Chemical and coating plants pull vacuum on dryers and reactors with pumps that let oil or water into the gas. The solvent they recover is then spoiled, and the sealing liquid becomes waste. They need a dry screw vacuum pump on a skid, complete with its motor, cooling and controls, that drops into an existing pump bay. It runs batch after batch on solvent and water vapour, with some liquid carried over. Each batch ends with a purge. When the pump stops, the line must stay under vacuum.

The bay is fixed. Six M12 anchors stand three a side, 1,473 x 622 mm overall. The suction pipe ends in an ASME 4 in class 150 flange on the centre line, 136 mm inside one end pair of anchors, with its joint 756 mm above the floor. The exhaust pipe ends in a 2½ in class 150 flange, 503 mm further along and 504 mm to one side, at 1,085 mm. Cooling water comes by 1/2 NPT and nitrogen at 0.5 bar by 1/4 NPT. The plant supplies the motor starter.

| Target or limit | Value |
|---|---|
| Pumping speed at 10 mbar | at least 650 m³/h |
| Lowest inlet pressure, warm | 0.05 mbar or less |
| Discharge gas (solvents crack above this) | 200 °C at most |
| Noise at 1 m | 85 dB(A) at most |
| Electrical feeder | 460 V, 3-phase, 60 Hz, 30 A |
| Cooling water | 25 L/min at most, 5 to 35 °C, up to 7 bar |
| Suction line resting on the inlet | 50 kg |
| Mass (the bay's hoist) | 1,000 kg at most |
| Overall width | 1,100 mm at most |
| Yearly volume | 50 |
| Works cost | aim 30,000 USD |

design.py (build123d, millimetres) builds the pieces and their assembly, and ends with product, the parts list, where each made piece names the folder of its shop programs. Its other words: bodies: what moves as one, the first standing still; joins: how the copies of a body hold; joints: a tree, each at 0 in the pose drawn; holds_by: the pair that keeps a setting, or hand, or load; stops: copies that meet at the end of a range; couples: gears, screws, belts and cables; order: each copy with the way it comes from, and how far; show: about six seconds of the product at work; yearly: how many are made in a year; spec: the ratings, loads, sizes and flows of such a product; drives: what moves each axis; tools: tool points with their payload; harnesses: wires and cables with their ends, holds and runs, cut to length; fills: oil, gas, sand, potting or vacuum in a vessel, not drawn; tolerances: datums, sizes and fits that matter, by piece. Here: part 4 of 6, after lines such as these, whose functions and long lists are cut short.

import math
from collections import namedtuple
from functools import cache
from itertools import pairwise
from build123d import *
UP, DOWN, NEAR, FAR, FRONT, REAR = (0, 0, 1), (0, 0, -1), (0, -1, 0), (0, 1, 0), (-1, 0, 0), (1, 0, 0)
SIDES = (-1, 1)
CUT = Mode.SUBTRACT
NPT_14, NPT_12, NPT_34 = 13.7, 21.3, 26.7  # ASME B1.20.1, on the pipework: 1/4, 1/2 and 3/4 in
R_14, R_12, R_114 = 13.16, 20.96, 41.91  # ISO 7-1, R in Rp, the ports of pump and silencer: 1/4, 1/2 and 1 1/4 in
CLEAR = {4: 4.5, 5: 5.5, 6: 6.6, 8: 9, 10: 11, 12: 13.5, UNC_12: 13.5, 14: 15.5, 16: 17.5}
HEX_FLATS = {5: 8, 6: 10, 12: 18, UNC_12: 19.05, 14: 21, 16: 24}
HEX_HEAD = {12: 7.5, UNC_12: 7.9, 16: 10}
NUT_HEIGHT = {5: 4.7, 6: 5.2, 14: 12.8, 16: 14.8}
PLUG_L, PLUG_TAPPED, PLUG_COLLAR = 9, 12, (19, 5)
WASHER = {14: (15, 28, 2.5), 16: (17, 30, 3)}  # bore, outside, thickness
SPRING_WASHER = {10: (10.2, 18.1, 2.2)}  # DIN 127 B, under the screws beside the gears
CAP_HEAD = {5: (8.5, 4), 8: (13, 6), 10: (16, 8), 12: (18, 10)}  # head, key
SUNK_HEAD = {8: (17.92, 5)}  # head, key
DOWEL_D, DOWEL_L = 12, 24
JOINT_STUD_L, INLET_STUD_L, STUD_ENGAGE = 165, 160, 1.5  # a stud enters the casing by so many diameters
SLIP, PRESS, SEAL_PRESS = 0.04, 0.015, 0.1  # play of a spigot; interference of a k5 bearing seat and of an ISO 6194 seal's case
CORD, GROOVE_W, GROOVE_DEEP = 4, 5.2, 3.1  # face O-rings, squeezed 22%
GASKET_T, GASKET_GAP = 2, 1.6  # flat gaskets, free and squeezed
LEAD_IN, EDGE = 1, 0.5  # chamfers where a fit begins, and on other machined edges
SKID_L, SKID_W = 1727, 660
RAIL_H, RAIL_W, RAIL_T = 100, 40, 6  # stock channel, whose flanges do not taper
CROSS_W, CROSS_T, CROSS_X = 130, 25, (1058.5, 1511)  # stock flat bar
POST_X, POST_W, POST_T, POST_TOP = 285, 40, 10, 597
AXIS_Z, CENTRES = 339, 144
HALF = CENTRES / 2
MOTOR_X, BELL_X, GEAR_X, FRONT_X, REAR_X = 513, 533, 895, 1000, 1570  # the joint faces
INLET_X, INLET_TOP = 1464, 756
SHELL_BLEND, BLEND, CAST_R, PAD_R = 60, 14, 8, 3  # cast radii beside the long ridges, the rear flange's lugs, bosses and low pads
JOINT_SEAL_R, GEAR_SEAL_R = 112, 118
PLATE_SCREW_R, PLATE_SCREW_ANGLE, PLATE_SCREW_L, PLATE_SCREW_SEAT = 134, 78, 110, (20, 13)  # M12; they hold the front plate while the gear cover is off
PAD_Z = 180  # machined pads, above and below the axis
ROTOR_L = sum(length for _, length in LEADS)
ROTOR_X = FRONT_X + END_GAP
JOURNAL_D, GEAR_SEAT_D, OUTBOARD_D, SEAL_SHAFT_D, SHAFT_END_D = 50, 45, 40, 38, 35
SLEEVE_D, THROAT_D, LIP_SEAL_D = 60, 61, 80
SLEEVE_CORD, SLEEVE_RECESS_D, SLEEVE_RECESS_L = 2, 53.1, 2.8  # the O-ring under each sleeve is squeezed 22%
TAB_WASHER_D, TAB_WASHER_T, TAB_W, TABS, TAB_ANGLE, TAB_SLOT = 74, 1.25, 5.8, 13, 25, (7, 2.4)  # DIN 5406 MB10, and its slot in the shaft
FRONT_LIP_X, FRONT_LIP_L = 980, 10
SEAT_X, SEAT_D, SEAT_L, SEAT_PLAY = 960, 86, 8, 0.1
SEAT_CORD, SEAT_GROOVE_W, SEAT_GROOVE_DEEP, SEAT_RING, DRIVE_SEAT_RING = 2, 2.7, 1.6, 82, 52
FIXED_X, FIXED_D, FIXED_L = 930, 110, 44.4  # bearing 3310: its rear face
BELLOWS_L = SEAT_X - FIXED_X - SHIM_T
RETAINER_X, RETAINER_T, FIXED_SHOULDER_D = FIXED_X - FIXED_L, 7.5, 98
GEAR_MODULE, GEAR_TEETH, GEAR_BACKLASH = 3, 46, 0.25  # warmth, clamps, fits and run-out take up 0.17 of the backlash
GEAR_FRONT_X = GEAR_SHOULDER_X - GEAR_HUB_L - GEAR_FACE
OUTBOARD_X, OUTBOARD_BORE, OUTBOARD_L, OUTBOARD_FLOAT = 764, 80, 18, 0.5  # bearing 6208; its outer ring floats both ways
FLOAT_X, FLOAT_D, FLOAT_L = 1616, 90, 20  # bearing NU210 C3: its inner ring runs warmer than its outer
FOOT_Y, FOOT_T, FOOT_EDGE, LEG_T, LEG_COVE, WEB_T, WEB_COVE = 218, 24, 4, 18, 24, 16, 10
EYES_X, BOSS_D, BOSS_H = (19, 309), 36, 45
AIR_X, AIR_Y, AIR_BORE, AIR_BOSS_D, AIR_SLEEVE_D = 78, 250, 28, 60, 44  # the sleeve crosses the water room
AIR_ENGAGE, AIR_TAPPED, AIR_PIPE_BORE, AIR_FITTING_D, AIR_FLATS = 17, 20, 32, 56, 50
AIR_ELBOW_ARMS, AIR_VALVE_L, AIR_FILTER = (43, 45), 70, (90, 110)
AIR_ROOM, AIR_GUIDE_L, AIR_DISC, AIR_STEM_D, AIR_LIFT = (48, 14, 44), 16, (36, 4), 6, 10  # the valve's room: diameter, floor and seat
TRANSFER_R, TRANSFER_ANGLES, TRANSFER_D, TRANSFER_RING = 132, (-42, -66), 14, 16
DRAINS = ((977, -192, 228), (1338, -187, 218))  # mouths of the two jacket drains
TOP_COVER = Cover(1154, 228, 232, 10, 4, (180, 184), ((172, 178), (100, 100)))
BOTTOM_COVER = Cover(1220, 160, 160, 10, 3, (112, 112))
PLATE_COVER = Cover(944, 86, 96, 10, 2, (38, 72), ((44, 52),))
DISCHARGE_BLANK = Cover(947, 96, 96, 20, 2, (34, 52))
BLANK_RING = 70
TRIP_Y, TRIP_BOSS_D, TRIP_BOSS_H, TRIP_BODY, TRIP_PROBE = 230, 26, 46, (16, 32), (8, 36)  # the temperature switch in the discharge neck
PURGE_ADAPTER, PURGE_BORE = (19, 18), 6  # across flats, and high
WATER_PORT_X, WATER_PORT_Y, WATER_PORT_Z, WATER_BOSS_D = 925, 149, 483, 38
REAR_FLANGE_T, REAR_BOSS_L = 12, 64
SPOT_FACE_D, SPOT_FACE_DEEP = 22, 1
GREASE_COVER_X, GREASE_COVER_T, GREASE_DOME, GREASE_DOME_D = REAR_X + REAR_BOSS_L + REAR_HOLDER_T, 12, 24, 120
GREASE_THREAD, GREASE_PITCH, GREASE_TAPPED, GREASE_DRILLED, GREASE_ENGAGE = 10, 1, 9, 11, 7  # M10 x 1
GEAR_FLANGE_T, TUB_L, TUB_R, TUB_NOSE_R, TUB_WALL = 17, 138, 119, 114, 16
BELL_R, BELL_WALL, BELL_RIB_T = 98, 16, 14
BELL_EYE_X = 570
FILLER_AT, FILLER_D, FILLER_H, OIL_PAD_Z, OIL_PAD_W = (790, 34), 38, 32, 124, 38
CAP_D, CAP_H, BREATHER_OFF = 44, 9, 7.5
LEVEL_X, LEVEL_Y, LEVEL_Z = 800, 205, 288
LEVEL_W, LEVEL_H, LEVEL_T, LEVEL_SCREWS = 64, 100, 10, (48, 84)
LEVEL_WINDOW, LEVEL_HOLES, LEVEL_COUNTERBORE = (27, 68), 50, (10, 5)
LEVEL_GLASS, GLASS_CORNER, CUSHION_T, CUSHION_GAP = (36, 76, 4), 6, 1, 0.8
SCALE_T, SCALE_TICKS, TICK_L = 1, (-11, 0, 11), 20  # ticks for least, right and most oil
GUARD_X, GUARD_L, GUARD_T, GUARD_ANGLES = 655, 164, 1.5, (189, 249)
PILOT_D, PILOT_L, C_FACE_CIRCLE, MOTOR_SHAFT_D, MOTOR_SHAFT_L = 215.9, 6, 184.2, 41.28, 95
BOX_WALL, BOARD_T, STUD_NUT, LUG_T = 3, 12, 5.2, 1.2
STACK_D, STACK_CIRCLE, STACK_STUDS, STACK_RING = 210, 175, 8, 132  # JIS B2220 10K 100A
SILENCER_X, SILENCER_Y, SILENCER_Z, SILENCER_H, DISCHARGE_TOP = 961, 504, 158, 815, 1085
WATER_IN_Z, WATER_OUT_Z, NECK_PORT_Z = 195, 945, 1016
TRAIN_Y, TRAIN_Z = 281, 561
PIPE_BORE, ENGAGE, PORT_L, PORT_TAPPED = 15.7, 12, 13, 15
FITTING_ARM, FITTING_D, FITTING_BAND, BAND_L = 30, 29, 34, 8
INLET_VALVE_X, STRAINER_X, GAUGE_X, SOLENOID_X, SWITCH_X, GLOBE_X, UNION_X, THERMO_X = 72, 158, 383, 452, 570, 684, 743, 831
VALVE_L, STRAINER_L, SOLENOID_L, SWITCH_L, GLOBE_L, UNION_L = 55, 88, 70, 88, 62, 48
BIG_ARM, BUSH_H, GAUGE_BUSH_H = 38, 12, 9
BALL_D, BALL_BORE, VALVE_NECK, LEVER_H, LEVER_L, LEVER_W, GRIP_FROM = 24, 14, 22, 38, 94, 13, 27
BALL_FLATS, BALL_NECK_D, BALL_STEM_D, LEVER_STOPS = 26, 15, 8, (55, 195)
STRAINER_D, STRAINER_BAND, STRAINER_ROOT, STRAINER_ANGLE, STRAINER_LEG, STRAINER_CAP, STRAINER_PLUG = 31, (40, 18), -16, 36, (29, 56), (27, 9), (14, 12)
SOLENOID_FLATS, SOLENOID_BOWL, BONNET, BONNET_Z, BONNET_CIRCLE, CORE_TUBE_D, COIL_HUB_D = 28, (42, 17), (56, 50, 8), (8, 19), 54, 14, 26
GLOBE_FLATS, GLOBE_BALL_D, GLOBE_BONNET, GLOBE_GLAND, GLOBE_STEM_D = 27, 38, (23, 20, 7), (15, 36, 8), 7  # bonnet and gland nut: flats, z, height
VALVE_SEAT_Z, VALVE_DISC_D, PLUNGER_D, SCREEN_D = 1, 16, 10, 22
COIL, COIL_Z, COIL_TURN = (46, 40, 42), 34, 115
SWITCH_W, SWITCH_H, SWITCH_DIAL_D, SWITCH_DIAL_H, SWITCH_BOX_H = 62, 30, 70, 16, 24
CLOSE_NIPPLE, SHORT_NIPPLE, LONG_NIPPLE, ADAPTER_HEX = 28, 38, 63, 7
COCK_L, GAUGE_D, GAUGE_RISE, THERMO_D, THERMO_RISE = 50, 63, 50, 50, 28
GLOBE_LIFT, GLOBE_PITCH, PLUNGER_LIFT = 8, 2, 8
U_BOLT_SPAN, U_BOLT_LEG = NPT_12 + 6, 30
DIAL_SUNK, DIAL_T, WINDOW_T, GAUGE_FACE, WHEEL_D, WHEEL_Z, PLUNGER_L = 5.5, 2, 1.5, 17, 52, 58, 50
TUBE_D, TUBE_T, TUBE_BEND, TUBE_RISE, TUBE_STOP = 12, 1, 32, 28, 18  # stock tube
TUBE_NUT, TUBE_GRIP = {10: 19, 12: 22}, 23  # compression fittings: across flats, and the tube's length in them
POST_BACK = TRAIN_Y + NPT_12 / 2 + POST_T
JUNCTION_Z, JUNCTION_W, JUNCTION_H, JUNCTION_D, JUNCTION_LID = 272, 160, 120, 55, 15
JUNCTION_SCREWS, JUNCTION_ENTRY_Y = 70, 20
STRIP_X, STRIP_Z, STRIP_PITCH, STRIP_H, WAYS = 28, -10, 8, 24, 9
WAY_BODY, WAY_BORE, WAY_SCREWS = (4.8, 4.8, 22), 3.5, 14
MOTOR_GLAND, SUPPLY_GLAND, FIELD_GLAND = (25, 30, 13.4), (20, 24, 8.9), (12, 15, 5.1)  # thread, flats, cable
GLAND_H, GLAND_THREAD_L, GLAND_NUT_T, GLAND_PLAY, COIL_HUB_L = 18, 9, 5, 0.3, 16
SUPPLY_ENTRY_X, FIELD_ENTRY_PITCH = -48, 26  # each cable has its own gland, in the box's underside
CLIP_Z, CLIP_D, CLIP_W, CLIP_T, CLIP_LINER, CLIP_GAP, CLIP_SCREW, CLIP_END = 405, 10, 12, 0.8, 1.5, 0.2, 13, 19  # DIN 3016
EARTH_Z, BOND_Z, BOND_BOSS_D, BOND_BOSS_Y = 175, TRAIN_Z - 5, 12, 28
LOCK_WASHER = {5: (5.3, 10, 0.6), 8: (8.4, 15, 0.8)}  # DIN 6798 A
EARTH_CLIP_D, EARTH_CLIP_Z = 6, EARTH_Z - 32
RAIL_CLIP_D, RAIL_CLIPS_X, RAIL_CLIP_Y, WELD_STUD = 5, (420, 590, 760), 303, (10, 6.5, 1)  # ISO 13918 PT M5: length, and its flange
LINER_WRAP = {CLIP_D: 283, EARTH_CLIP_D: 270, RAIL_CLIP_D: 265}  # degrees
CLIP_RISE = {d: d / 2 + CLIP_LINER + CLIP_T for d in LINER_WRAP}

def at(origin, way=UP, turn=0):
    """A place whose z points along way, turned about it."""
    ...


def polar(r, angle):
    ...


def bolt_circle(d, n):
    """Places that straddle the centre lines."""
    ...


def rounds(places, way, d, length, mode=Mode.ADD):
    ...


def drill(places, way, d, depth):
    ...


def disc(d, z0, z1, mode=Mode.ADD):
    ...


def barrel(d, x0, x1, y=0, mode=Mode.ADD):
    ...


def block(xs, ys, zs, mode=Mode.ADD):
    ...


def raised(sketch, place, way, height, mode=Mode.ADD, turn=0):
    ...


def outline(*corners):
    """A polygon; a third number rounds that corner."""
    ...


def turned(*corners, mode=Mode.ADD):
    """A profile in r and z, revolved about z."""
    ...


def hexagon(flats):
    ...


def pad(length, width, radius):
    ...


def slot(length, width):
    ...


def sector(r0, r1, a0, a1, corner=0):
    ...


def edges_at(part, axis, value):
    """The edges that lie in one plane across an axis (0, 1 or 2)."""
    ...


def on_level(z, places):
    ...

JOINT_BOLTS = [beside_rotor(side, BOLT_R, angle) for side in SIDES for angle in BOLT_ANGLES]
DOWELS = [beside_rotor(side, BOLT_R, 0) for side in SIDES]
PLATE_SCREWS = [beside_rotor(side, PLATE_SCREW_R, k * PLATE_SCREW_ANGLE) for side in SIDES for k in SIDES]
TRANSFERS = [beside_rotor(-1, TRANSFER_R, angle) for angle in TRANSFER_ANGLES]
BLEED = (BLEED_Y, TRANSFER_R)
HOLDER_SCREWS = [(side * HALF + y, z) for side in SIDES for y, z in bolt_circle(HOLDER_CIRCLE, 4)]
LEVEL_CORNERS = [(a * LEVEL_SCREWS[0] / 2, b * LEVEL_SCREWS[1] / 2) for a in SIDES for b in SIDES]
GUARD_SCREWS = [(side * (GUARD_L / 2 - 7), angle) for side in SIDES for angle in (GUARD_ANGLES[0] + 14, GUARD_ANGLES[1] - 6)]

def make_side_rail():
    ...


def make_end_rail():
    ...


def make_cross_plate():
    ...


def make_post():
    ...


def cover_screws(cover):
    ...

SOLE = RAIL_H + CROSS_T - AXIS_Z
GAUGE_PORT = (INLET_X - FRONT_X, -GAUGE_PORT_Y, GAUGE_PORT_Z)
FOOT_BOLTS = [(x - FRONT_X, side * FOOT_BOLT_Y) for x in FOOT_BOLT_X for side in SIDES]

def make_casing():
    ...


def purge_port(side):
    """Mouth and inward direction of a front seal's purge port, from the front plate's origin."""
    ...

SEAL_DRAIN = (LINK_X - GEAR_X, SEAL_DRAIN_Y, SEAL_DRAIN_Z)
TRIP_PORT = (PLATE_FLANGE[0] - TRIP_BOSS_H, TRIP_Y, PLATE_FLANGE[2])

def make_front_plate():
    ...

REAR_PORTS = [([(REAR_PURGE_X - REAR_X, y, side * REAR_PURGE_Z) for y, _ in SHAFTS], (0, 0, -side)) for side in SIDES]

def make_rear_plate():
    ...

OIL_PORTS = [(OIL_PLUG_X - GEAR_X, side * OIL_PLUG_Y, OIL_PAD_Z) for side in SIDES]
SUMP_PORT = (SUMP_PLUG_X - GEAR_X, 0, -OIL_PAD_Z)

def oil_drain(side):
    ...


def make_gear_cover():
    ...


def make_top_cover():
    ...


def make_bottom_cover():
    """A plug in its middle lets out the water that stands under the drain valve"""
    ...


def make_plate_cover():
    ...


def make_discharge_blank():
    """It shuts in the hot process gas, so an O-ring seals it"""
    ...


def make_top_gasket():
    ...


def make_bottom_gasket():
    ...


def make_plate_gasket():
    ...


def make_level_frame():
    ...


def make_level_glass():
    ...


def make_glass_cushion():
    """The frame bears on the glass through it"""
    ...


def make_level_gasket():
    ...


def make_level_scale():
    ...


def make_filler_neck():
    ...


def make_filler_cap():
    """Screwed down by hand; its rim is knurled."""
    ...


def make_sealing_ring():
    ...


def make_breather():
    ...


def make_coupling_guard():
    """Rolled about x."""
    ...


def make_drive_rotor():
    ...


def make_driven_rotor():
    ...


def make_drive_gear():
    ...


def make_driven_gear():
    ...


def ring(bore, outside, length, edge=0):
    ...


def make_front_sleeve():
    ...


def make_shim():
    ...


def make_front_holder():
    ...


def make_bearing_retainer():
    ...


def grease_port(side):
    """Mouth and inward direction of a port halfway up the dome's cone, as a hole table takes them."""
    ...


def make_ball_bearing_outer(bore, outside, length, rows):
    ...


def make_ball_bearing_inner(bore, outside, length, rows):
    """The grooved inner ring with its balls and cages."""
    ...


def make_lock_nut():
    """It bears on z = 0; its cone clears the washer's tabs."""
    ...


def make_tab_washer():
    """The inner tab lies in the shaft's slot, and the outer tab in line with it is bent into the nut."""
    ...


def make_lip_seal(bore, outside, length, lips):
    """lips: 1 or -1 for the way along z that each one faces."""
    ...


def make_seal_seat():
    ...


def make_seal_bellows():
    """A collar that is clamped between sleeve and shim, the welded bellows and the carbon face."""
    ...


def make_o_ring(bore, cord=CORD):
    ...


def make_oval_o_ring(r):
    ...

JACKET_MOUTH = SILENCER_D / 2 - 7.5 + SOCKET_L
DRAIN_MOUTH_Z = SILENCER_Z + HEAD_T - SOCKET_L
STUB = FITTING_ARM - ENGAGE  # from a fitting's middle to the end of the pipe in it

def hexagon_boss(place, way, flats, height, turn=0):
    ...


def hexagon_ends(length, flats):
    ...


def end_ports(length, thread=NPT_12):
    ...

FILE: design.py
def make_strainer():
    root, leg = Vector(STRAINER_ROOT, 0, 0), Vector(REAR).rotate(Axis.Y, STRAINER_ANGLE)
    (band_d, band_l), (leg_d, leg_l), (square, plug_l) = STRAINER_BAND, STRAINER_LEG, STRAINER_PLUG
    with BuildPart() as strainer:
        barrel(STRAINER_D, -STRAINER_L / 2, STRAINER_L / 2)
        rounds([(-STRAINER_L / 2, 0, 0), (STRAINER_L / 2 - band_l, 0, 0)], REAR, band_d, band_l)
        fillet(strainer.edges().filter_by(GeomType.CIRCLE).group_by(SortBy.RADIUS)[-1], 4)
        raised(pad(2 * band_l, square, 4), (12, 0, band_d / 2 - 1), DOWN, 8)
        rounds([root], tuple(leg), leg_d, leg_l)
        add(at(root + leg * (leg_l - BAND_L), tuple(leg)) * ring(SCREEN_D, FITTING_BAND, BAND_L, 1.5))
        hexagon_boss(root + leg * leg_l, tuple(leg), *STRAINER_CAP)
        raised(pad(square, square, 2), root + leg * (leg_l + STRAINER_CAP[1]), tuple(leg), plug_l)
        drill([root], tuple(leg), SCREEN_D, leg_l - 2)
        barrel(PIPE_BORE, -STRAINER_L / 2, STRAINER_L / 2, mode=CUT)
        end_ports(STRAINER_L)
    return strainer.part


def make_ball_valve_body():
    with BuildPart() as body:
        barrel(BALL_D + 7, PORT_L - VALVE_L / 2, VALVE_L / 2 - PORT_L)
        chamfer(body.edges().filter_by(GeomType.CIRCLE), 1.5)
        hexagon_ends(VALVE_L, BALL_FLATS)
        disc(BALL_NECK_D, 0, VALVE_NECK)
        for start in LEVER_STOPS:
            raised(sector(6, 11, start, start + 20), (0, 0, VALVE_NECK - 5), UP, 4)
        barrel(BALL_BORE, -VALVE_L / 2, VALVE_L / 2, mode=CUT)
        end_ports(VALVE_L)
        Sphere(BALL_D / 2 + 0.1, mode=CUT)
        disc(BALL_STEM_D + 0.1, 0, VALVE_NECK, CUT)
    return body.part


def make_ball_valve_lever():
    """Ball, stem and lever, open."""
    low = VALVE_NECK + 0.3
    with BuildPart() as lever:
        Sphere(BALL_D / 2)
        disc(BALL_STEM_D, 0, low + 11)
        barrel(BALL_BORE, -BALL_D, BALL_D, mode=CUT)
        strip = outline((-11, low), (13, low), (GRIP_FROM - 1, LEVER_H - 1), (LEVER_L - 2, LEVER_H - 1), (LEVER_L - 2, LEVER_H + 1),
                        (GRIP_FROM - 2, LEVER_H + 1), (12, low + 2.5), (-11, low + 2.5))
        extrude(Plane.XZ * strip, LEVER_W / 2, both=True)
        raised(hexagon(12), (0, 0, low + 2.5), UP, 6)
        raised(sector(8, 11, 165, 195), (0, 0, low - 5), UP, 5)
    return lever.part


def make_lever_grip():
    half = LEVER_W / 2 - SLIP
    with BuildPart() as grip:
        raised(pad(LEVER_W + 2.5, 4.5, 1.8), (GRIP_FROM, 0, LEVER_H), REAR, LEVER_L - GRIP_FROM)
        fillet(edges_at(grip, 0, LEVER_L), 1.2)
        block((GRIP_FROM, LEVER_L - 2), (-half, half), (LEVER_H - 1 + SLIP, LEVER_H + 1 - SLIP), CUT)
    return grip.part


def make_gauge_cock_body():
    with BuildPart() as body:
        extrude(hexagon(21), COCK_L)
        disc(NPT_14, -ENGAGE, 0)
        for start in (-30, 100):  # stops for the handle
            raised(sector(5, 8, start, start + 20), (0, -9, COCK_L / 2), NEAR, 4.5)
        disc(6, -ENGAGE, COCK_L, CUT)
        disc(NPT_14, COCK_L - PORT_L, COCK_L, CUT)
        drill([(0, 6, COCK_L / 2)], NEAR, 9.6, 20)
    return body.part


def make_gauge_cock_handle():
    with BuildPart() as handle:
        rounds([(0, 6, 0)], NEAR, 9.5, 21)
        raised(slot(46, 17), (0, -14, -6), NEAR, 8, turn=90)
        fillet(edges_at(handle, 1, -22), 3)
        raised(sector(5, 8, -10, 10), (0, -11, 0), NEAR, 3)
        disc(6, -6, 6, CUT)
    return handle.part


def make_gauge_stem():
    with BuildPart() as stem:
        extrude(pad(14, 14, 1), GAUGE_RISE - GAUGE_D / 2)
        disc(NPT_14, -ENGAGE, 0)
        disc(3, -ENGAGE, 5, CUT)
    return stem.part


def make_dial_case(d, depth):
    """The case of a dial instrument, its rim on z = 0."""
    with BuildPart() as case:
        turned((0, -depth), (d / 2 - 1, -depth, 2), (d / 2 - 1, -6), (d / 2, -6), (d / 2, 0, 1.5), (d / 2 - 3, 0), (d / 2 - 3, -DIAL_SUNK), (0, -DIAL_SUNK))
    return case.part


def make_gauge_case():
    with BuildPart() as case:
        add(make_dial_case(GAUGE_D, 28))
        raised(pad(14, 14, 1), (0, -GAUGE_D / 2, -GAUGE_FACE), FAR, 4)
    return case.part


def make_thermometer_case():
    with BuildPart() as case:
        add(make_dial_case(THERMO_D, 9))
        disc(12, -THERMO_RISE, -9)
        hexagon_boss((0, 0, -THERMO_RISE), UP, 22, 9)
        disc(NPT_12, -THERMO_RISE - ENGAGE, -THERMO_RISE)
        disc(6, -THERMO_RISE - 48, -THERMO_RISE)
    return case.part


def make_dial(d):
    with BuildPart() as dial:
        disc(d - 6, -DIAL_SUNK, DIAL_T - DIAL_SUNK)
        disc(3, -DIAL_SUNK, 0, CUT)
        with Locations((0, 0, DIAL_T - DIAL_SUNK)):
            with PolarLocations(0.37 * d, 21, -45, 270, endpoint=True):
                Box(0.07 * d, 0.6, 0.6, mode=CUT)
    return dial.part


def make_pointer(d):
    hub = DIAL_T - DIAL_SUNK + 0.5
    with BuildPart() as pointer:
        disc(3, -DIAL_SUNK, hub)
        disc(5, hub, hub + 1)
        raised(outline((-0.15 * d, -1.5), (0.35 * d, -0.4), (0.35 * d, 0.4), (-0.15 * d, 1.5)), (0, 0, hub + 0.2), UP, 0.5, turn=225)
    return pointer.part


def make_dial_window(d):
    with BuildPart() as window:
        disc(d - 6, -WINDOW_T, 0)
    return window.part


def seat_passage(length):
    """Water comes from -x under a level seat and leaves above it."""
    reach = length / 2 - ENGAGE
    for side, level, end in ((-1, VALVE_SEAT_Z - 2.5, 4), (1, VALVE_SEAT_Z + 0.5, 0)):
        passage = outline((side * reach, -side * 7), (side * 10, level), (end, level), (end, level + side * 11.5), (side * 9, level + side * 11.5), (side * reach, side * 7))
        extrude(Plane.XZ * passage, 6, both=True, mode=CUT)
    disc(13, -12, VALVE_SEAT_Z, CUT)
    disc(18, VALVE_SEAT_Z, 15, CUT)
    end_ports(length)


SOLENOID_BOND = (0, BOND_BOSS_Y, BOND_Z - TRAIN_Z)
BOND_POINTS = [Vector(SOLENOID_X, TRAIN_Y, TRAIN_Z) + SOLENOID_BOND, Vector(POST_X + CLIP_SCREW, POST_BACK, BOND_Z)]


def make_solenoid_body():
    (bowl_d, bowl_deep), (flange, top), tube = SOLENOID_BOWL, BONNET_Z, CORE_TUBE_D / 2
    with BuildPart() as body:
        barrel(SOLENOID_FLATS - 1, -SOLENOID_L / 2, SOLENOID_L / 2)
        hexagon_ends(SOLENOID_L, SOLENOID_FLATS)
        turned((0, -bowl_deep), (bowl_d / 2, -bowl_deep, CAST_R), (bowl_d / 2, flange + 2), (0, flange + 2))
        raised(pad(*BONNET), (0, 0, flange), UP, top - flange)
        for place in on_level(top, bolt_circle(BONNET_CIRCLE, 4)):
            raised(hexagon(9), place, UP, 5)
        turned((0, top), (2 * tube + 5, top), (2 * tube, top + 8), (2 * tube, COIL_Z), (tube, COIL_Z), (tube, COIL_Z + COIL[2]), (0, COIL_Z + COIL[2]))
        rounds([SOLENOID_BOND], NEAR, BOND_BOSS_D, BOND_BOSS_Y / 2)
        drill([SOLENOID_BOND], NEAR, 5, 9)
        seat_passage(SOLENOID_L)
        disc(PLUNGER_D + 0.1, VALVE_SEAT_Z, VALVE_SEAT_Z + PLUNGER_L + PLUNGER_LIFT, CUT)
    return body.part


def make_solenoid_plunger():
    with BuildPart() as plunger:
        disc(VALVE_DISC_D, 0, 4)
        disc(PLUNGER_D, 4, PLUNGER_L)
    return plunger.part


def make_solenoid_coil():
    with BuildPart() as coil:
        extrude(pad(*COIL[:2], 4), COIL[2])
        chamfer(edges_at(coil, 2, COIL[2]) + edges_at(coil, 2, 0), 2)
        rounds([(COIL[0] / 2, 0, COIL[2] / 2)], REAR, COIL_HUB_D, COIL_HUB_L)  # hub, with the cable moulded in
        disc(CORE_TUBE_D, 0, COIL[2], CUT)
    return coil.part


def make_red_cap():
    with BuildPart() as cap:
        turned((0, 0), (10, 0), (10, 5, 1.5), (7, 5), (7, 2), (0, 2))
    return cap.part


def make_flow_switch_body():
    with BuildPart() as body:
        extrude(pad(SWITCH_L, SWITCH_W, 4), SWITCH_H / 2, both=True)
        drill([(x, -SWITCH_W / 2, 2) for x in (-32, -16)], FAR, 4, 6)
        barrel(PIPE_BORE, -SWITCH_L / 2, SWITCH_L / 2, mode=CUT)
        end_ports(SWITCH_L)
    return body.part


def make_flow_switch_box():
    with BuildPart() as box:
        extrude(pad(SWITCH_L, SWITCH_W, 8), SWITCH_BOX_H)
        fillet(edges_at(box, 2, 0), 4)
    return box.part


def make_globe_valve_body():
    with BuildPart() as body:
        Sphere(GLOBE_BALL_D / 2)
        barrel(GLOBE_FLATS - 2, -GLOBE_L / 2, GLOBE_L / 2)
        hexagon_ends(GLOBE_L, GLOBE_FLATS)
        for flats, z, height in (GLOBE_BONNET, GLOBE_GLAND):
            disc(flats - 1, 0, z)
            hexagon_boss((0, 0, z), UP, flats, height)
        seat_passage(GLOBE_L)
        disc(GLOBE_STEM_D, VALVE_SEAT_Z, sum(GLOBE_GLAND[1:]), CUT)
    return body.part


def make_globe_valve_stem():
    with BuildPart() as stem:
        disc(VALVE_DISC_D, VALVE_SEAT_Z + GLOBE_LIFT, 15)
        disc(GLOBE_STEM_D, 15, WHEEL_Z + 7)
    return stem.part


def make_globe_valve_wheel():
    with BuildPart() as wheel:
        Torus(WHEEL_D / 2 - 4, 3.5)
        with PolarLocations(WHEEL_D / 2 - 4, 6, 30):
            Sphere(4.6, rotation=(90, 0, 0))
        with PolarLocations(WHEEL_D / 4 - 1, 6):
            Box(WHEEL_D / 2 - 6, 5, 3)
        disc(14, -5, 4)
        disc(GLOBE_STEM_D, -5, 4, CUT)
    return wheel.part


def tube_end(place, way, tube):
    """Nut and socket of a compression fitting, from its corner or shoulder."""
    start = Vector(place)
    rounds([start], way, 1.5 * tube, TUBE_STOP + 8)
    hexagon_boss(start + Vector(way) * (TUBE_STOP + 6), way, TUBE_NUT[tube], TUBE_GRIP - 6)
    drill([start + Vector(way) * TUBE_STOP], way, tube, TUBE_GRIP)
    drill([start], way, tube - 2 * TUBE_T, TUBE_STOP)


def make_tube_elbow():
    with BuildPart() as elbow:
        disc(R_12, -ENGAGE, 12)
        raised(pad(22, 22, 3), (0, 0, 12), UP, TUBE_RISE - 1)
        fillet(edges_at(elbow, 2, TUBE_RISE + 11), 2.5)
        tube_end((0, 0, TUBE_RISE), FAR, TUBE_D)
        disc(11, -ENGAGE, TUBE_RISE + 6, CUT)
    return elbow.part


def make_tube_connector(tube, thread):
    with BuildPart() as connector:
        disc(thread, -ENGAGE, 2)
        raised(hexagon(TUBE_NUT[tube]), (0, 0, 2), UP, 9)
        tube_end((0, 0, 0), UP, tube)
        add(ring(thread, 2 * tube, 2), mode=CUT)
        disc(tube - 2 * TUBE_T, -ENGAGE, 0, CUT)
    return connector.part


def make_temperature_switch():
    """Its probe stands in the discharge gas"""
    (body, high), (probe, reach) = TRIP_BODY, TRIP_PROBE
    with BuildPart() as switch:
        turned((0, -reach), (probe / 2, -reach, 2), (probe / 2, -PLUG_L), (R_14 / 2, -PLUG_L), (R_14 / 2, 2), (body / 2, 2), (body / 2, high, 2), (0, high))
        raised(hexagon(19), (0, 0, 2), UP, 8)
    return switch.part


def make_flush_plug(thread, key, length=PLUG_L):
    with BuildPart() as plug:
        disc(thread, -length, 1)
        raised(hexagon(key), (0, 0, 1), DOWN, 5, CUT)
    return plug.part


def make_collar_plug():
    d, high = PLUG_COLLAR
    with BuildPart() as plug:
        disc(d, 0, high)
        chamfer(edges_at(plug, 2, high), LEAD_IN)
        disc(R_14, -PLUG_L, 0)
        raised(hexagon(6), (0, 0, high), DOWN, high, CUT)
    return plug.part


def make_seal_vent():
    """Open to the air through its screen"""
    with BuildPart() as vent:
        chamfered_hexagon(17, 7)
        disc(R_14, -PLUG_L, 0)
        disc(9, -PLUG_L, 6, CUT)
        drill(on_level(0, [(0, 0), *bolt_circle(PURGE_BORE, 6)]), UP, 2.5, 7)
    return vent.part


def make_purge_adapter():
    flats, high = PURGE_ADAPTER
    with BuildPart() as adapter:
        chamfered_hexagon(flats, high)
        disc(R_14, -PLUG_L, 0)
        disc(PURGE_BORE, -PLUG_L, high, CUT)
        disc(NPT_14, high - PORT_L, high, CUT)
    return adapter.part


def make_air_elbow():
    """A street elbow: its male end lies below z = 0, and its mouth faces +x."""
    rise, arm = AIR_ELBOW_ARMS
    with BuildPart() as elbow:
        with BuildLine():
            FilletPolyline((0, 0, 4), (0, 0, rise), (arm, 0, rise), radius=AIR_FLATS / 2 + 1)
        with BuildSketch(Plane.XY.offset(4)):
            Circle(AIR_FLATS / 2)
            Circle(AIR_PIPE_BORE / 2, mode=CUT)
        sweep()
        add(Pos(0, 0, -AIR_ENGAGE) * ring(AIR_PIPE_BORE, R_114, AIR_ENGAGE + 4))
        add(at((arm, 0, rise), FRONT) * ring(R_114, AIR_FITTING_D, BAND_L, 1.5))
        drill([(arm, 0, rise)], FRONT, R_114, AIR_ENGAGE + 1)
    return elbow.part


def make_air_valve_body():
    """Air comes in at the top, and passes down through the seat and round the bridge that guides the disc."""
    room, floor, seat = AIR_ROOM
    with BuildPart() as body:
        disc(AIR_FITTING_D + 4, floor - 4, seat + 6)
        chamfer(body.edges().filter_by(GeomType.CIRCLE), LEAD_IN)
        hexagon_boss((0, 0, 0), UP, AIR_FLATS, AIR_VALVE_L)
        disc(R_114, -AIR_ENGAGE, 0)
        disc(AIR_PIPE_BORE, -AIR_ENGAGE, AIR_VALVE_L, CUT)
        disc(room, floor, seat, CUT)
        raised(pad(room + 2, 3, 1), (0, 0, floor), UP, AIR_GUIDE_L / 2)
        disc(2 * AIR_STEM_D, floor, floor + AIR_GUIDE_L)
        disc(AIR_STEM_D + 0.1, floor, seat, CUT)
        drill([(0, 0, AIR_VALVE_L)], DOWN, R_114, AIR_ENGAGE + 1)
    return body.part


def make_air_valve_disc():
    """Shut; the valve's spring is not drawn"""
    (d, thick), (_, floor, seat) = AIR_DISC, AIR_ROOM
    with BuildPart() as poppet:
        disc(d, seat - thick, seat)
        disc(AIR_STEM_D, floor, seat)
    return poppet.part


def make_air_filter():
    """Air enters by the holes round its neck; the element is not drawn"""
    (d, length), neck, wall = AIR_FILTER, 14, 1
    with BuildPart() as hood:
        turned((0, neck), (d / 2, neck, 3), (d / 2, length, CAST_R), (0, length))
        turned((0, neck + wall), (d / 2 - wall, neck + wall, 3 - wall), (d / 2 - wall, length - wall, CAST_R - wall), (0, length - wall), mode=CUT)
        disc(R_114, -AIR_ENGAGE, neck)
        disc(AIR_PIPE_BORE, -AIR_ENGAGE, neck + wall, CUT)
        drill(on_level(neck, bolt_circle((d + R_114) / 2, 10)), UP, 15, wall)
    return hood.part


def make_square_plug():
    with BuildPart() as plug:
        disc(R_12, -ENGAGE, 6)
        raised(pad(14, 14, 1), (0, 0, 6), UP, 12)
    return plug.part


def make_grease_cup():
    """DIN 3411, with its fluted cap screwed half down."""
    with BuildPart() as cup:
        disc(GREASE_THREAD, -GREASE_ENGAGE, 0)
        extrude(hexagon(12), 6)
        turned((0, 6), (5, 6), (10, 10), (10, 14), (12, 14), (12, 30, 2), (0, 30))
        drill(on_level(14, bolt_circle(25, 20)), UP, 2, 12)
        disc(3, -GREASE_ENGAGE, 12, CUT)
        disc(17, 12, 28, CUT)
    return cup.part


# ---------------------------------------------------------------- fasteners

def shank(d, length):
    turned((0, 0), (d / 2, 0), (d / 2, 0.6 - length), (d / 2 - 0.6, -length), (0, -length))


def chamfered_hexagon(flats, height):
    r, bevel = flats / 2, 0.06 * flats
    turned((0, 0), (r, 0), (1.16 * r, bevel), (1.16 * r, height - bevel), (r, height), (0, height))
    extrude(hexagon(flats + 0.01), height, mode=Mode.INTERSECT)


def make_hex_bolt(d, length):
    with BuildPart() as bolt:
        chamfered_hexagon(HEX_FLATS[d], HEX_HEAD[d])
        shank(d, length)
    return bolt.part


def make_nut(d):
    with BuildPart() as nut:
        chamfered_hexagon(HEX_FLATS[d], NUT_HEIGHT[d])
        disc(d, 0, NUT_HEIGHT[d], CUT)
    return nut.part


def make_nylon_nut():
    with BuildPart() as nut:
        add(make_nut(6))
        turned((3, NUT_HEIGHT[6]), (4.7, NUT_HEIGHT[6]), (4.7, 7, 0.7), (3, 7))
    return nut.part


def make_cap_screw(d, length):
    head, key = CAP_HEAD[d]
    with BuildPart() as screw:
        disc(head, 0, d)
        chamfer(edges_at(screw, 2, d), d / 10)
        shank(d, length)
        raised(hexagon(key), (0, 0, d), DOWN, 0.55 * d, CUT)
    return screw.part


def make_sunk_screw(d, length):
    head, key = SUNK_HEAD[d]
    with BuildPart() as screw:
        turned((0, 0), (head / 2, 0), (0, -head / 2))
        shank(d, length)
        raised(hexagon(key), (0, 0, 0), DOWN, 0.44 * d, CUT)
    return screw.part


def make_button_screw(length):
    with BuildPart() as screw:
        turned((0, 0), (4.75, 0), (4.75, 0.4), (3.6, 2.75, 2.5), (0, 2.75))
        shank(5, length)
        raised(hexagon(3), (0, 0, 2.75), DOWN, 1.6, CUT)
    return screw.part


def make_set_screw(d, length):
    with BuildPart() as screw:
        shank(d, length)
        raised(hexagon(d / 2), (0, 0, 0), DOWN, 0.4 * length, CUT)
    return screw.part


def make_stud(d, length):
    with BuildPart() as stud:
        shank(d, length)
    return stud.part


def make_weld_stud():
    length, flange, thick = WELD_STUD
    with BuildPart() as stud:
        disc(flange, 0, thick)
        disc(5, 0, length)
    return stud.part


def make_washer(d):
    return ring(*WASHER[d])


def make_lock_washer(d):
    return ring(*LOCK_WASHER[d])


def make_spring_washer(d):
    """As pressed flat."""
    with BuildPart() as washer:
        add(ring(*SPRING_WASHER[d]))
        block((0, d), (-d / 20, d / 20), (0, d), CUT)
    return washer.part


def make_dowel():
    with BuildPart() as dowel:
        disc(DOWEL_D, 0, DOWEL_L)
        chamfer(dowel.edges().filter_by(GeomType.CIRCLE), 1.2)
    return dowel.part


def make_eye_bolt(d, length, outside, inside):
    """JIS B1168."""
    wire = (outside - inside) / 2
    with BuildPart() as bolt:
        turned((0, 0), (0.95 * d, 0), (0.95 * d, 4), (wire / 4, 11), (0, 11))
        shank(d, length)
        with Locations(at((0, 0, outside / 2 + 2), FAR)):
            Torus((outside - wire) / 2, wire / 2)
    return bolt.part


def make_u_bolt():
    """Round a pipe along x, with its legs toward +y."""
    r = U_BOLT_SPAN / 2
    with BuildPart() as bolt:
        with BuildLine(Plane.YZ):
            Line((U_BOLT_LEG, r), (0, r))
            ThreePointArc((0, r), (-r, 0), (0, -r))
            Line((0, -r), (U_BOLT_LEG, -r))
        with BuildSketch(Plane((0, U_BOLT_LEG, r), z_dir=FAR)):
            Circle(3)
        sweep()
    return bolt.part


# ---------------------------------------------------------------- junction box and cable clip (bought), behind the post

JUNCTION_CORNERS = [(a * (JUNCTION_W / 2 - 7), b * (JUNCTION_H / 2 - 7)) for a in SIDES for b in SIDES]
SUPPLY_ENTRY, *FIELD_ENTRIES = [(x, JUNCTION_ENTRY_Y, -JUNCTION_H / 2) for x in (SUPPLY_ENTRY_X, *[STRIP_X + k * FIELD_ENTRY_PITCH for k in (-1, 0, 1)])]


def junction_half(depth, start, way):
    raised(pad(JUNCTION_W, JUNCTION_H, 6), (0, start, 0), way, depth)
    raised(pad(JUNCTION_W - 2 * BOX_WALL, JUNCTION_H - 2 * BOX_WALL, 3), (0, start + way[1] * BOX_WALL, 0), way, depth, CUT)
    for x, z in JUNCTION_CORNERS:
        raised(pad(10, 10, 3), (x, start, z), way, depth)


def make_junction_box():
    with BuildPart() as box:
        junction_half(JUNCTION_D - JUNCTION_LID, 0, FAR)
        drill([(0, 0, side * JUNCTION_SCREWS / 2) for side in SIDES], FAR, CLEAR[5], BOX_WALL)
        drill([SUPPLY_ENTRY], UP, SUPPLY_GLAND[0] + GLAND_PLAY, BOX_WALL)
        drill(FIELD_ENTRIES, UP, FIELD_GLAND[0] + GLAND_PLAY, BOX_WALL)
    return box.part


def make_junction_lid():
    with BuildPart() as lid:
        junction_half(JUNCTION_LID, JUNCTION_D, NEAR)
        rounds([(x, JUNCTION_D, z) for x, z in JUNCTION_CORNERS], FAR, 7, 2)
    return lid.part


STRIP_WAYS = [(STRIP_X + (k - WAYS // 2) * STRIP_PITCH, JUNCTION_ENTRY_Y, STRIP_Z) for k in range(WAYS)]


def make_earth_bridge():
    """It joins every third way of the strip."""
    wide, deep, _ = WAY_BODY
    xs, zs, floor = [x for x, _, _ in STRIP_WAYS[2::3]], (STRIP_Z - wide, STRIP_Z + wide), 2 * BOX_WALL
    with BuildPart() as bridge:
        block((xs[0], xs[-1]), (floor, floor + 2), zs)
        for x in xs:
            block((x - 1, x + 1), (floor, JUNCTION_ENTRY_Y - deep / 2), zs)
    return bridge.part


def make_terminal_strip():
    with BuildPart() as strip:
        raised(pad(WAYS * STRIP_PITCH + 4, STRIP_H, 1), (STRIP_X, BOX_WALL, STRIP_Z), FAR, JUNCTION_ENTRY_Y + 6)
        drill([(x, y, z - STRIP_H / 2) for x, y, z in STRIP_WAYS], UP, WAY_BORE, STRIP_H)
        drill([(x, y, z + side * WAY_SCREWS / 2) for x, y, z in STRIP_WAYS for side in SIDES], FAR, WAY_BORE + 0.5, STRIP_H)
        with Locations(*STRIP_WAYS):
            Box(*WAY_BODY, mode=CUT)
        add(make_earth_bridge(), mode=CUT)
    return strip.part


def make_terminal_clamp():
    """One way of the strip, with its two slotted screws."""
    heads = [(0, 1.5 * WAY_BODY[1], side * WAY_SCREWS / 2) for side in SIDES]
    with BuildPart() as clamp:
        Box(*WAY_BODY)
        rounds(heads, NEAR, WAY_BORE, WAY_BODY[1])
        Cylinder(WAY_BORE / 2, STRIP_H, mode=CUT)
        with Locations(*heads):
            Box(WAY_BODY[0], 2, 0.6, mode=CUT)
    return clamp.part


def make_clip_band(d):
    r, bend = CLIP_RISE[d] - CLIP_T / 2, 1.5 + CLIP_T / 2
    loop, leg = CLIP_RISE[d], 1.5 * CLIP_T + CLIP_GAP
    fall = math.degrees(math.asin((loop - leg - bend) / (r + bend)))
    knee = polar(r + bend, fall)[0]
    with BuildPart() as band:
        with BuildLine(Plane.XZ):
            Line((CLIP_END, CLIP_T / 2), (0, CLIP_T / 2))
            CenterArc((0, loop), r, -90, -270 - fall)
            CenterArc((knee, leg + bend), bend, 180 - fall, 90 + fall)
            Line((knee, leg), (CLIP_END, leg))
        with BuildSketch(at((CLIP_END, 0, CLIP_T / 2), FRONT)):
            Rectangle(CLIP_W, CLIP_T)
        sweep()
        drill([(CLIP_SCREW, 0, 0)], UP, 5.3, 5)
        fillet(band.edges().filter_by(Axis.Z).group_by(Axis.X)[-1], 0.4 * CLIP_W)
    return band.part


def make_clip_liner(d):
    with BuildPart() as liner:
        with BuildSketch(Plane.YZ) as section:
            with Locations((0, CLIP_LINER / 2)):
                Rectangle(CLIP_W + 2.4, CLIP_LINER + 2 * CLIP_T)
            with Locations((0, CLIP_T / 2)):
                Rectangle(CLIP_W + 0.1, CLIP_T + 0.1, mode=CUT)
            with Locations((0, -0.5)):
                Rectangle(CLIP_W - 4, 1.2, mode=CUT)
        extrude(amount=d / 2)
        revolve(section.sketch, Axis((0, 0, CLIP_RISE[d]), FAR), LINER_WRAP[d])
        split(bisect_by=Plane.XY)
    return liner.part


# ---------------------------------------------------------------- places

def pump(x, places, way=REAR):
    """Places in y and z from the pump's centre line, at station x."""
    return [at((x, y, AXIS_Z + z), way) for y, z in places]


def on_drive(x, way=REAR):
    return at((x, -HALF, AXIS_Z), way)


def on_both(x, way=REAR):
    """On the drive rotor and, turned half round, on the driven one."""
    return [on_drive(x, way), at((x, HALF, AXIS_Z), way, 180)]


def round_drive(x, circle, way):
    return pump(x, [(y - HALF, z) for y, z in bolt_circle(circle, 4)], way)


def on_cover(cover, side, height=0):
    return at((cover.x, 0, AXIS_Z + side * (PAD_Z + height)), (0, 0, side))


def cover_screw_places(cover, side, gap=GASKET_GAP):
    return [on_cover(cover, side, gap + cover.thick) * Pos(x, y) for x, y in cover_screws(cover)]


def on_lock_nuts(height):
    """So far out from the inner rings of the fixed and the floating bearings."""
    return on_both(RETAINER_X - height, FRONT) + on_both(FLOAT_X + FLOAT_L + height)


def on_grease_ports(side):
    """The upper (1) or lower (-1) port of each grease cover."""
    return [cover * at(mouth, tuple(-Vector(way))) for cover, ((mouth,), way) in zip(on_both(GREASE_COVER_X), map(grease_port, (side, -side)))]

def outward(x, mouths, way):
    """Place and way out of the ports that lead this way into a housing whose origin is at x."""
    return [(Vector(x, 0, AXIS_Z) + mouth, tuple(-Vector(way))) for mouth in mouths]


def on_level_pads(height):
    return [at((LEVEL_X, side * (LEVEL_Y + height), LEVEL_Z), (0, side, 0)) for side in SIDES]


def on_key(x, shaft_d, key, height=0):
    return at((x, -HALF - shaft_d / 2 + key[3] - height, AXIS_Z), NEAR)


def on_inlet(z, way=UP):
    return at((INLET_X, 0, z), way)


def round_inlet(z):
    return [Pos(INLET_X + x, y, z) for x, y in bolt_circle(STACK_CIRCLE, STACK_STUDS)]


def on_silencer(z, way=UP, out=0, turn=0):
    return at((SILENCER_X + out, SILENCER_Y, z), way, turn)


def on_train(x, up=0, way=UP, turn=0):
    return at((x, TRAIN_Y, TRAIN_Z + up), way, turn)


def after(x, length):
    """Where the nipple begins that follows a fitting of the water train."""
    return on_train(x + length / 2 - ENGAGE, way=REAR)


SUNK = GROOVE_DEEP - CORD / 2  # an O-ring's middle under its face
MOTOR = Pos(MOTOR_X, -HALF, AXIS_Z)
MOTOR_HUB_X = MOTOR_X + MOTOR_SHAFT_L
COCK_Z = FITTING_ARM + GAUGE_BUSH_H
GAUGE = at((GAUGE_X, TRAIN_Y - GAUGE_FACE, TRAIN_Z + COCK_Z + COCK_L + GAUGE_RISE), NEAR)
FLOW_DIAL = on_train(SWITCH_X, SWITCH_H / 2 + SWITCH_DIAL_H)
OUTLET_TEE = JACKET_MOUTH - ENGAGE + SHORT_NIPPLE + STUB
THERMOMETERS = [on_train(THERMO_X, BIG_ARM + BUSH_H + THERMO_RISE), on_silencer(WATER_OUT_Z, FRONT, -OUTLET_TEE - FITTING_ARM - THERMO_RISE, 180)]
CONDENSATE_Z = DRAIN_MOUTH_Z + ENGAGE - SHORT_NIPPLE - STUB
# Ball valves: middle and heading. The first is the water inlet's; all are drawn shut.
BALL_VALVES = [((INLET_VALVE_X, TRAIN_Y, TRAIN_Z), 180),
               *[((x, y - ADAPTER_HEX - VALVE_L / 2, z), -90) for x, y, z in DRAINS],
               ((SILENCER_X - STUB - LONG_NIPPLE + ENGAGE - VALVE_L / 2, SILENCER_Y, CONDENSATE_Z), 180)]
NEAR_PURGE, FAR_PURGE = (outward(GEAR_X, [mouth], way)[0] for mouth, way in map(purge_port, SIDES))
SEAL_VENTS, COLLAR_PLUGS = outward(REAR_X, *REAR_PORTS[0]), [NEAR_PURGE, *outward(GEAR_X, OIL_PORTS, DOWN)]
PLUGGED = [(REAR_X, *REAR_PORTS[1]), *[(GEAR_X, *oil_drain(side)) for side in SIDES], (GEAR_X, [SUMP_PORT, SEAL_DRAIN], UP),
           (FRONT_X, [GAUGE_PORT], FAR), (BOTTOM_COVER.x, [(0, 0, -PAD_Z - GASKET_GAP - BOTTOM_COVER.thick)], UP)]
SMALL_PLUGS = [plug for ports in PLUGGED for plug in outward(*ports)]
AIR_ELBOW = at((FRONT_X + AIR_X, AIR_Y, AXIS_Z), FAR)
AIR_VALVE = at(AIR_ELBOW.position + (AIR_ELBOW_ARMS[1], AIR_ELBOW_ARMS[0], 0), REAR)
FILLER_CAP = at((*FILLER_AT, AXIS_Z + OIL_PAD_Z + FILLER_H + GASKET_GAP), UP, 150)
GUARD_WAY = (0, *polar(1, sum(GUARD_ANGLES) / 2))
TRIP = at(Vector(GEAR_X, 0, AXIS_Z) + TRIP_PORT, FRONT)
JUNCTION = Vector(POST_X, POST_BACK, JUNCTION_Z)
CLIP, EARTH_CLIP = (at((POST_X, POST_BACK, z), FAR) for z in (CLIP_Z, EARTH_CLIP_Z))
RAIL_CLIPS = [at((x, RAIL_CLIP_Y, RAIL_H + WELD_STUD[2]), UP, 90) for x in RAIL_CLIPS_X]
CLIP_TAIL = Pos(CLIP_SCREW, 0, 2 * CLIP_T + CLIP_GAP)
WATER_COVERS = ((BOTTOM_COVER, -1), (TOP_COVER, 1), (PLATE_COVER, 1))

if __name__ == "__main__":
    def copies_of(piece, places):
        return [place * piece for place in places]

    fixed_bearing, outboard_bearing = (JOURNAL_D, FIXED_D, FIXED_L, 2), (OUTBOARD_D, OUTBOARD_BORE, OUTBOARD_L, 1)
    valve_body, valve_lever = make_ball_valve_body(), make_ball_valve_lever()
    assembly = Compound(children=[
        *copies_of(make_side_rail(), [at((SKID_L / 2, side * (SKID_W / 2 - RAIL_W), 0), UP, 90 - 90 * side) for side in SIDES]),  # Side rail
        *copies_of(make_end_rail(), [at((0, 0, 0), UP, -90), at((SKID_L, 0, 0), UP, 90)]),  # End rail
        *copies_of(make_cross_plate(), [at((x, 0, RAIL_H), UP, turn) for x, turn in zip(CROSS_X, (0, 180))]),  # Cross plate
        Pos(POST_X, POST_BACK - POST_T, RAIL_H) * make_post(),  # Post-1

        Pos(FRONT_X, 0, AXIS_Z) * make_casing(),  # Casing-1
        Pos(GEAR_X, 0, AXIS_Z) * make_front_plate(),  # Front plate-1
        Pos(REAR_X, 0, AXIS_Z) * make_rear_plate(),  # Rear plate-1
        Pos(GEAR_X, 0, AXIS_Z) * make_gear_cover(),  # Gear cover-1
        *copies_of(make_washer(16), [Pos(FRONT_X + x, y, AXIS_Z + SOLE + FOOT_T) for x, y in FOOT_BOLTS]),  # Foot washer
        *copies_of(make_hex_bolt(16, 50), [Pos(FRONT_X + x, y, AXIS_Z + SOLE + FOOT_T + WASHER[16][2]) for x, y in FOOT_BOLTS]),  # Foot bolt
        *copies_of(make_cap_screw(12, PLATE_SCREW_L), pump(GEAR_X + PLATE_SCREW_SEAT[1], PLATE_SCREWS, FRONT)),  # Front plate screw
        *copies_of(make_stud(14, JOINT_STUD_L), pump(FRONT_X + STUD_ENGAGE * 14 - JOINT_STUD_L, JOINT_BOLTS, FRONT)),  # Joint stud
        *copies_of(make_washer(14), pump(GEAR_X - GEAR_FLANGE_T, JOINT_BOLTS, FRONT)),  # Joint washer
        *copies_of(make_nut(14), pump(GEAR_X - GEAR_FLANGE_T - WASHER[14][2], JOINT_BOLTS, FRONT)),  # Joint nut
        *copies_of(make_cap_screw(12, 30), pump(REAR_X + REAR_FLANGE_T - SPOT_FACE_DEEP, JOINT_BOLTS)),  # Rear plate screw
        *copies_of(make_dowel(), [place for x in (FRONT_X, REAR_X, GEAR_X) for place in pump(x - DOWEL_L / 2, DOWELS)]),  # Dowel
        *copies_of(make_oval_o_ring(JOINT_SEAL_R), [at((x, 0, AXIS_Z), REAR) for x in (FRONT_X + SUNK, REAR_X - SUNK)]),  # Casing O-ring
        at((GEAR_X + SUNK, 0, AXIS_Z), REAR) * make_oval_o_ring(GEAR_SEAL_R),  # Gear cover O-ring-1
        *copies_of(make_o_ring(TRANSFER_RING), pump(FRONT_X - SUNK, [*TRANSFERS, BLEED])),  # Water O-ring
        on_cover(TOP_COVER, 1) * make_top_gasket(),  # Top gasket-1
        on_cover(TOP_COVER, 1, GASKET_GAP) * make_top_cover(),  # Top cover-1
        on_cover(BOTTOM_COVER, -1) * make_bottom_gasket(),  # Bottom gasket-1
        on_cover(BOTTOM_COVER, -1, GASKET_GAP) * make_bottom_cover(),  # Bottom cover-1
        on_cover(PLATE_COVER, 1) * make_plate_gasket(),  # Plate gasket-1
        on_cover(PLATE_COVER, 1, GASKET_GAP) * make_plate_cover(),  # Plate cover-1
        on_cover(DISCHARGE_BLANK, -1, SUNK) * make_o_ring(BLANK_RING),  # Blank O-ring-1
        on_cover(DISCHARGE_BLANK, -1) * make_discharge_blank(),  # Discharge blank-1
        *copies_of(make_sunk_screw(8, 25), [place for cover in WATER_COVERS for place in cover_screw_places(*cover)]),  # Cover screw
        *copies_of(make_sunk_screw(8, 35), cover_screw_places(DISCHARGE_BLANK, -1, 0)),  # Blank screw
        *copies_of(make_eye_bolt(16, 27, 60, 35), [at((x, y, AXIS_Z + PAD_Z), UP, turn) for x, y, turn in (
            (BELL_EYE_X, -HALF, -30), (FRONT_X + EYES_X[0], 0, 75), (FRONT_X + EYES_X[1], 0, -30))]),  # Eye bolt
        *copies_of(make_flush_plug(R_14, 7), [at(*plug) for plug in SMALL_PLUGS]),  # Small plug
        *copies_of(make_collar_plug(), [at(*plug) for plug in COLLAR_PLUGS]),  # Collar plug
        *copies_of(make_seal_vent(), [at(*vent) for vent in SEAL_VENTS]),  # Seal vent
        at(*FAR_PURGE) * make_purge_adapter(),  # Purge adapter-1
        AIR_ELBOW * make_air_elbow(),  # Air elbow-1
        AIR_VALVE * make_air_valve_body(),  # Air valve-1
        AIR_VALVE * make_air_valve_disc(),  # Air valve disc-1
        AIR_VALVE * Pos(0, 0, AIR_VALVE_L) * make_air_filter(),  # Air filter-1
        Pos(WATER_PORT_X, -WATER_PORT_Y, WATER_PORT_Z) * make_flush_plug(R_12, 10),  # Water plug-1
        Pos(*FILLER_AT, AXIS_Z + OIL_PAD_Z) * make_filler_neck(),  # Filler neck-1
        FILLER_CAP * Pos(0, 0, -GASKET_GAP) * make_sealing_ring(),  # Sealing ring-1
        FILLER_CAP * make_filler_cap(),  # Filler cap-1
        FILLER_CAP * Pos(BREATHER_OFF, 0, CAP_H) * make_breather(),  # Breather-1
        *copies_of(make_level_scale(), on_level_pads(-SCALE_T)),  # Level scale
        *copies_of(make_level_gasket(), on_level_pads(0)),  # Level gasket
        *copies_of(make_level_glass(), on_level_pads(GASKET_GAP)),  # Level glass
        *copies_of(make_glass_cushion(), on_level_pads(GASKET_GAP + LEVEL_GLASS[2])),  # Glass cushion
        *copies_of(make_level_frame(), on_level_pads(GASKET_GAP)),  # Level frame
        *copies_of(make_cap_screw(5, 16), [place * Pos(x, y) for place in on_level_pads(GASKET_GAP + LEVEL_T - LEVEL_COUNTERBORE[1]) for x, y in LEVEL_CORNERS]),  # Level screw
        Pos(GUARD_X, -HALF, AXIS_Z) * make_coupling_guard(),  # Coupling guard-1
        *copies_of(make_button_screw(10), [at((GUARD_X + x, -HALF, AXIS_Z), (0, *polar(1, angle))) * Pos(0, 0, BELL_R + GUARD_T) for x, angle in GUARD_SCREWS]),  # Guard screw

        on_both(ROTOR_X)[0] * make_drive_rotor(),  # Drive rotor-1
        on_both(ROTOR_X)[1] * make_driven_rotor(),  # Driven rotor-1
        *copies_of(make_o_ring(JOURNAL_D, SLEEVE_CORD), on_both(ROTOR_X - SLEEVE_RECESS_L / 2) + on_both(ROTOR_X + ROTOR_L + SLEEVE_RECESS_L / 2)),  # Sleeve O-ring
        *copies_of(make_front_sleeve(), on_both(ROTOR_X, FRONT)),  # Front sleeve
        *copies_of(make_shim(), on_both(FIXED_X)),  # Shim
        *copies_of(make_lip_seal(SLEEVE_D, LIP_SEAL_D, FRONT_LIP_L, [1]), on_both(FRONT_LIP_X)),  # Front lip seal
        *copies_of(make_seal_seat(), on_both(SEAT_X)),  # Seal seat
        *copies_of(make_o_ring(SEAT_RING, SEAT_CORD), on_both(SEAT_X + SEAT_L / 2)),  # Seat O-ring
        *copies_of(make_seal_bellows(), on_both(SEAT_X - BELLOWS_L)),  # Seal bellows
        *copies_of(make_front_holder(), on_both(RETAINER_X)),  # Front holder
        *copies_of(make_ball_bearing_outer(*fixed_bearing), on_both(RETAINER_X)),  # Fixed bearing outer
        *copies_of(make_ball_bearing_inner(*fixed_bearing), on_both(RETAINER_X)),  # Fixed bearing inner
        *copies_of(make_bearing_retainer(), on_both(RETAINER_X - RETAINER_T)),  # Bearing retainer
        *copies_of(make_spring_washer(10), pump(RETAINER_X - RETAINER_T, HOLDER_SCREWS, FRONT)),  # Retainer washer
        *copies_of(make_cap_screw(10, 35), pump(RETAINER_X - RETAINER_T - SPRING_WASHER[10][2], HOLDER_SCREWS, FRONT)),  # Retainer screw
        *copies_of(make_tab_washer(), on_lock_nuts(0)),  # Tab washer
        *copies_of(make_lock_nut(), on_lock_nuts(TAB_WASHER_T)),  # Lock nut
        on_drive(GEAR_FRONT_X) * make_drive_gear(),  # Drive gear-1
        at((GEAR_FRONT_X, HALF, AXIS_Z), REAR, 180 / GEAR_TEETH) * make_driven_gear(),  # Driven gear-1
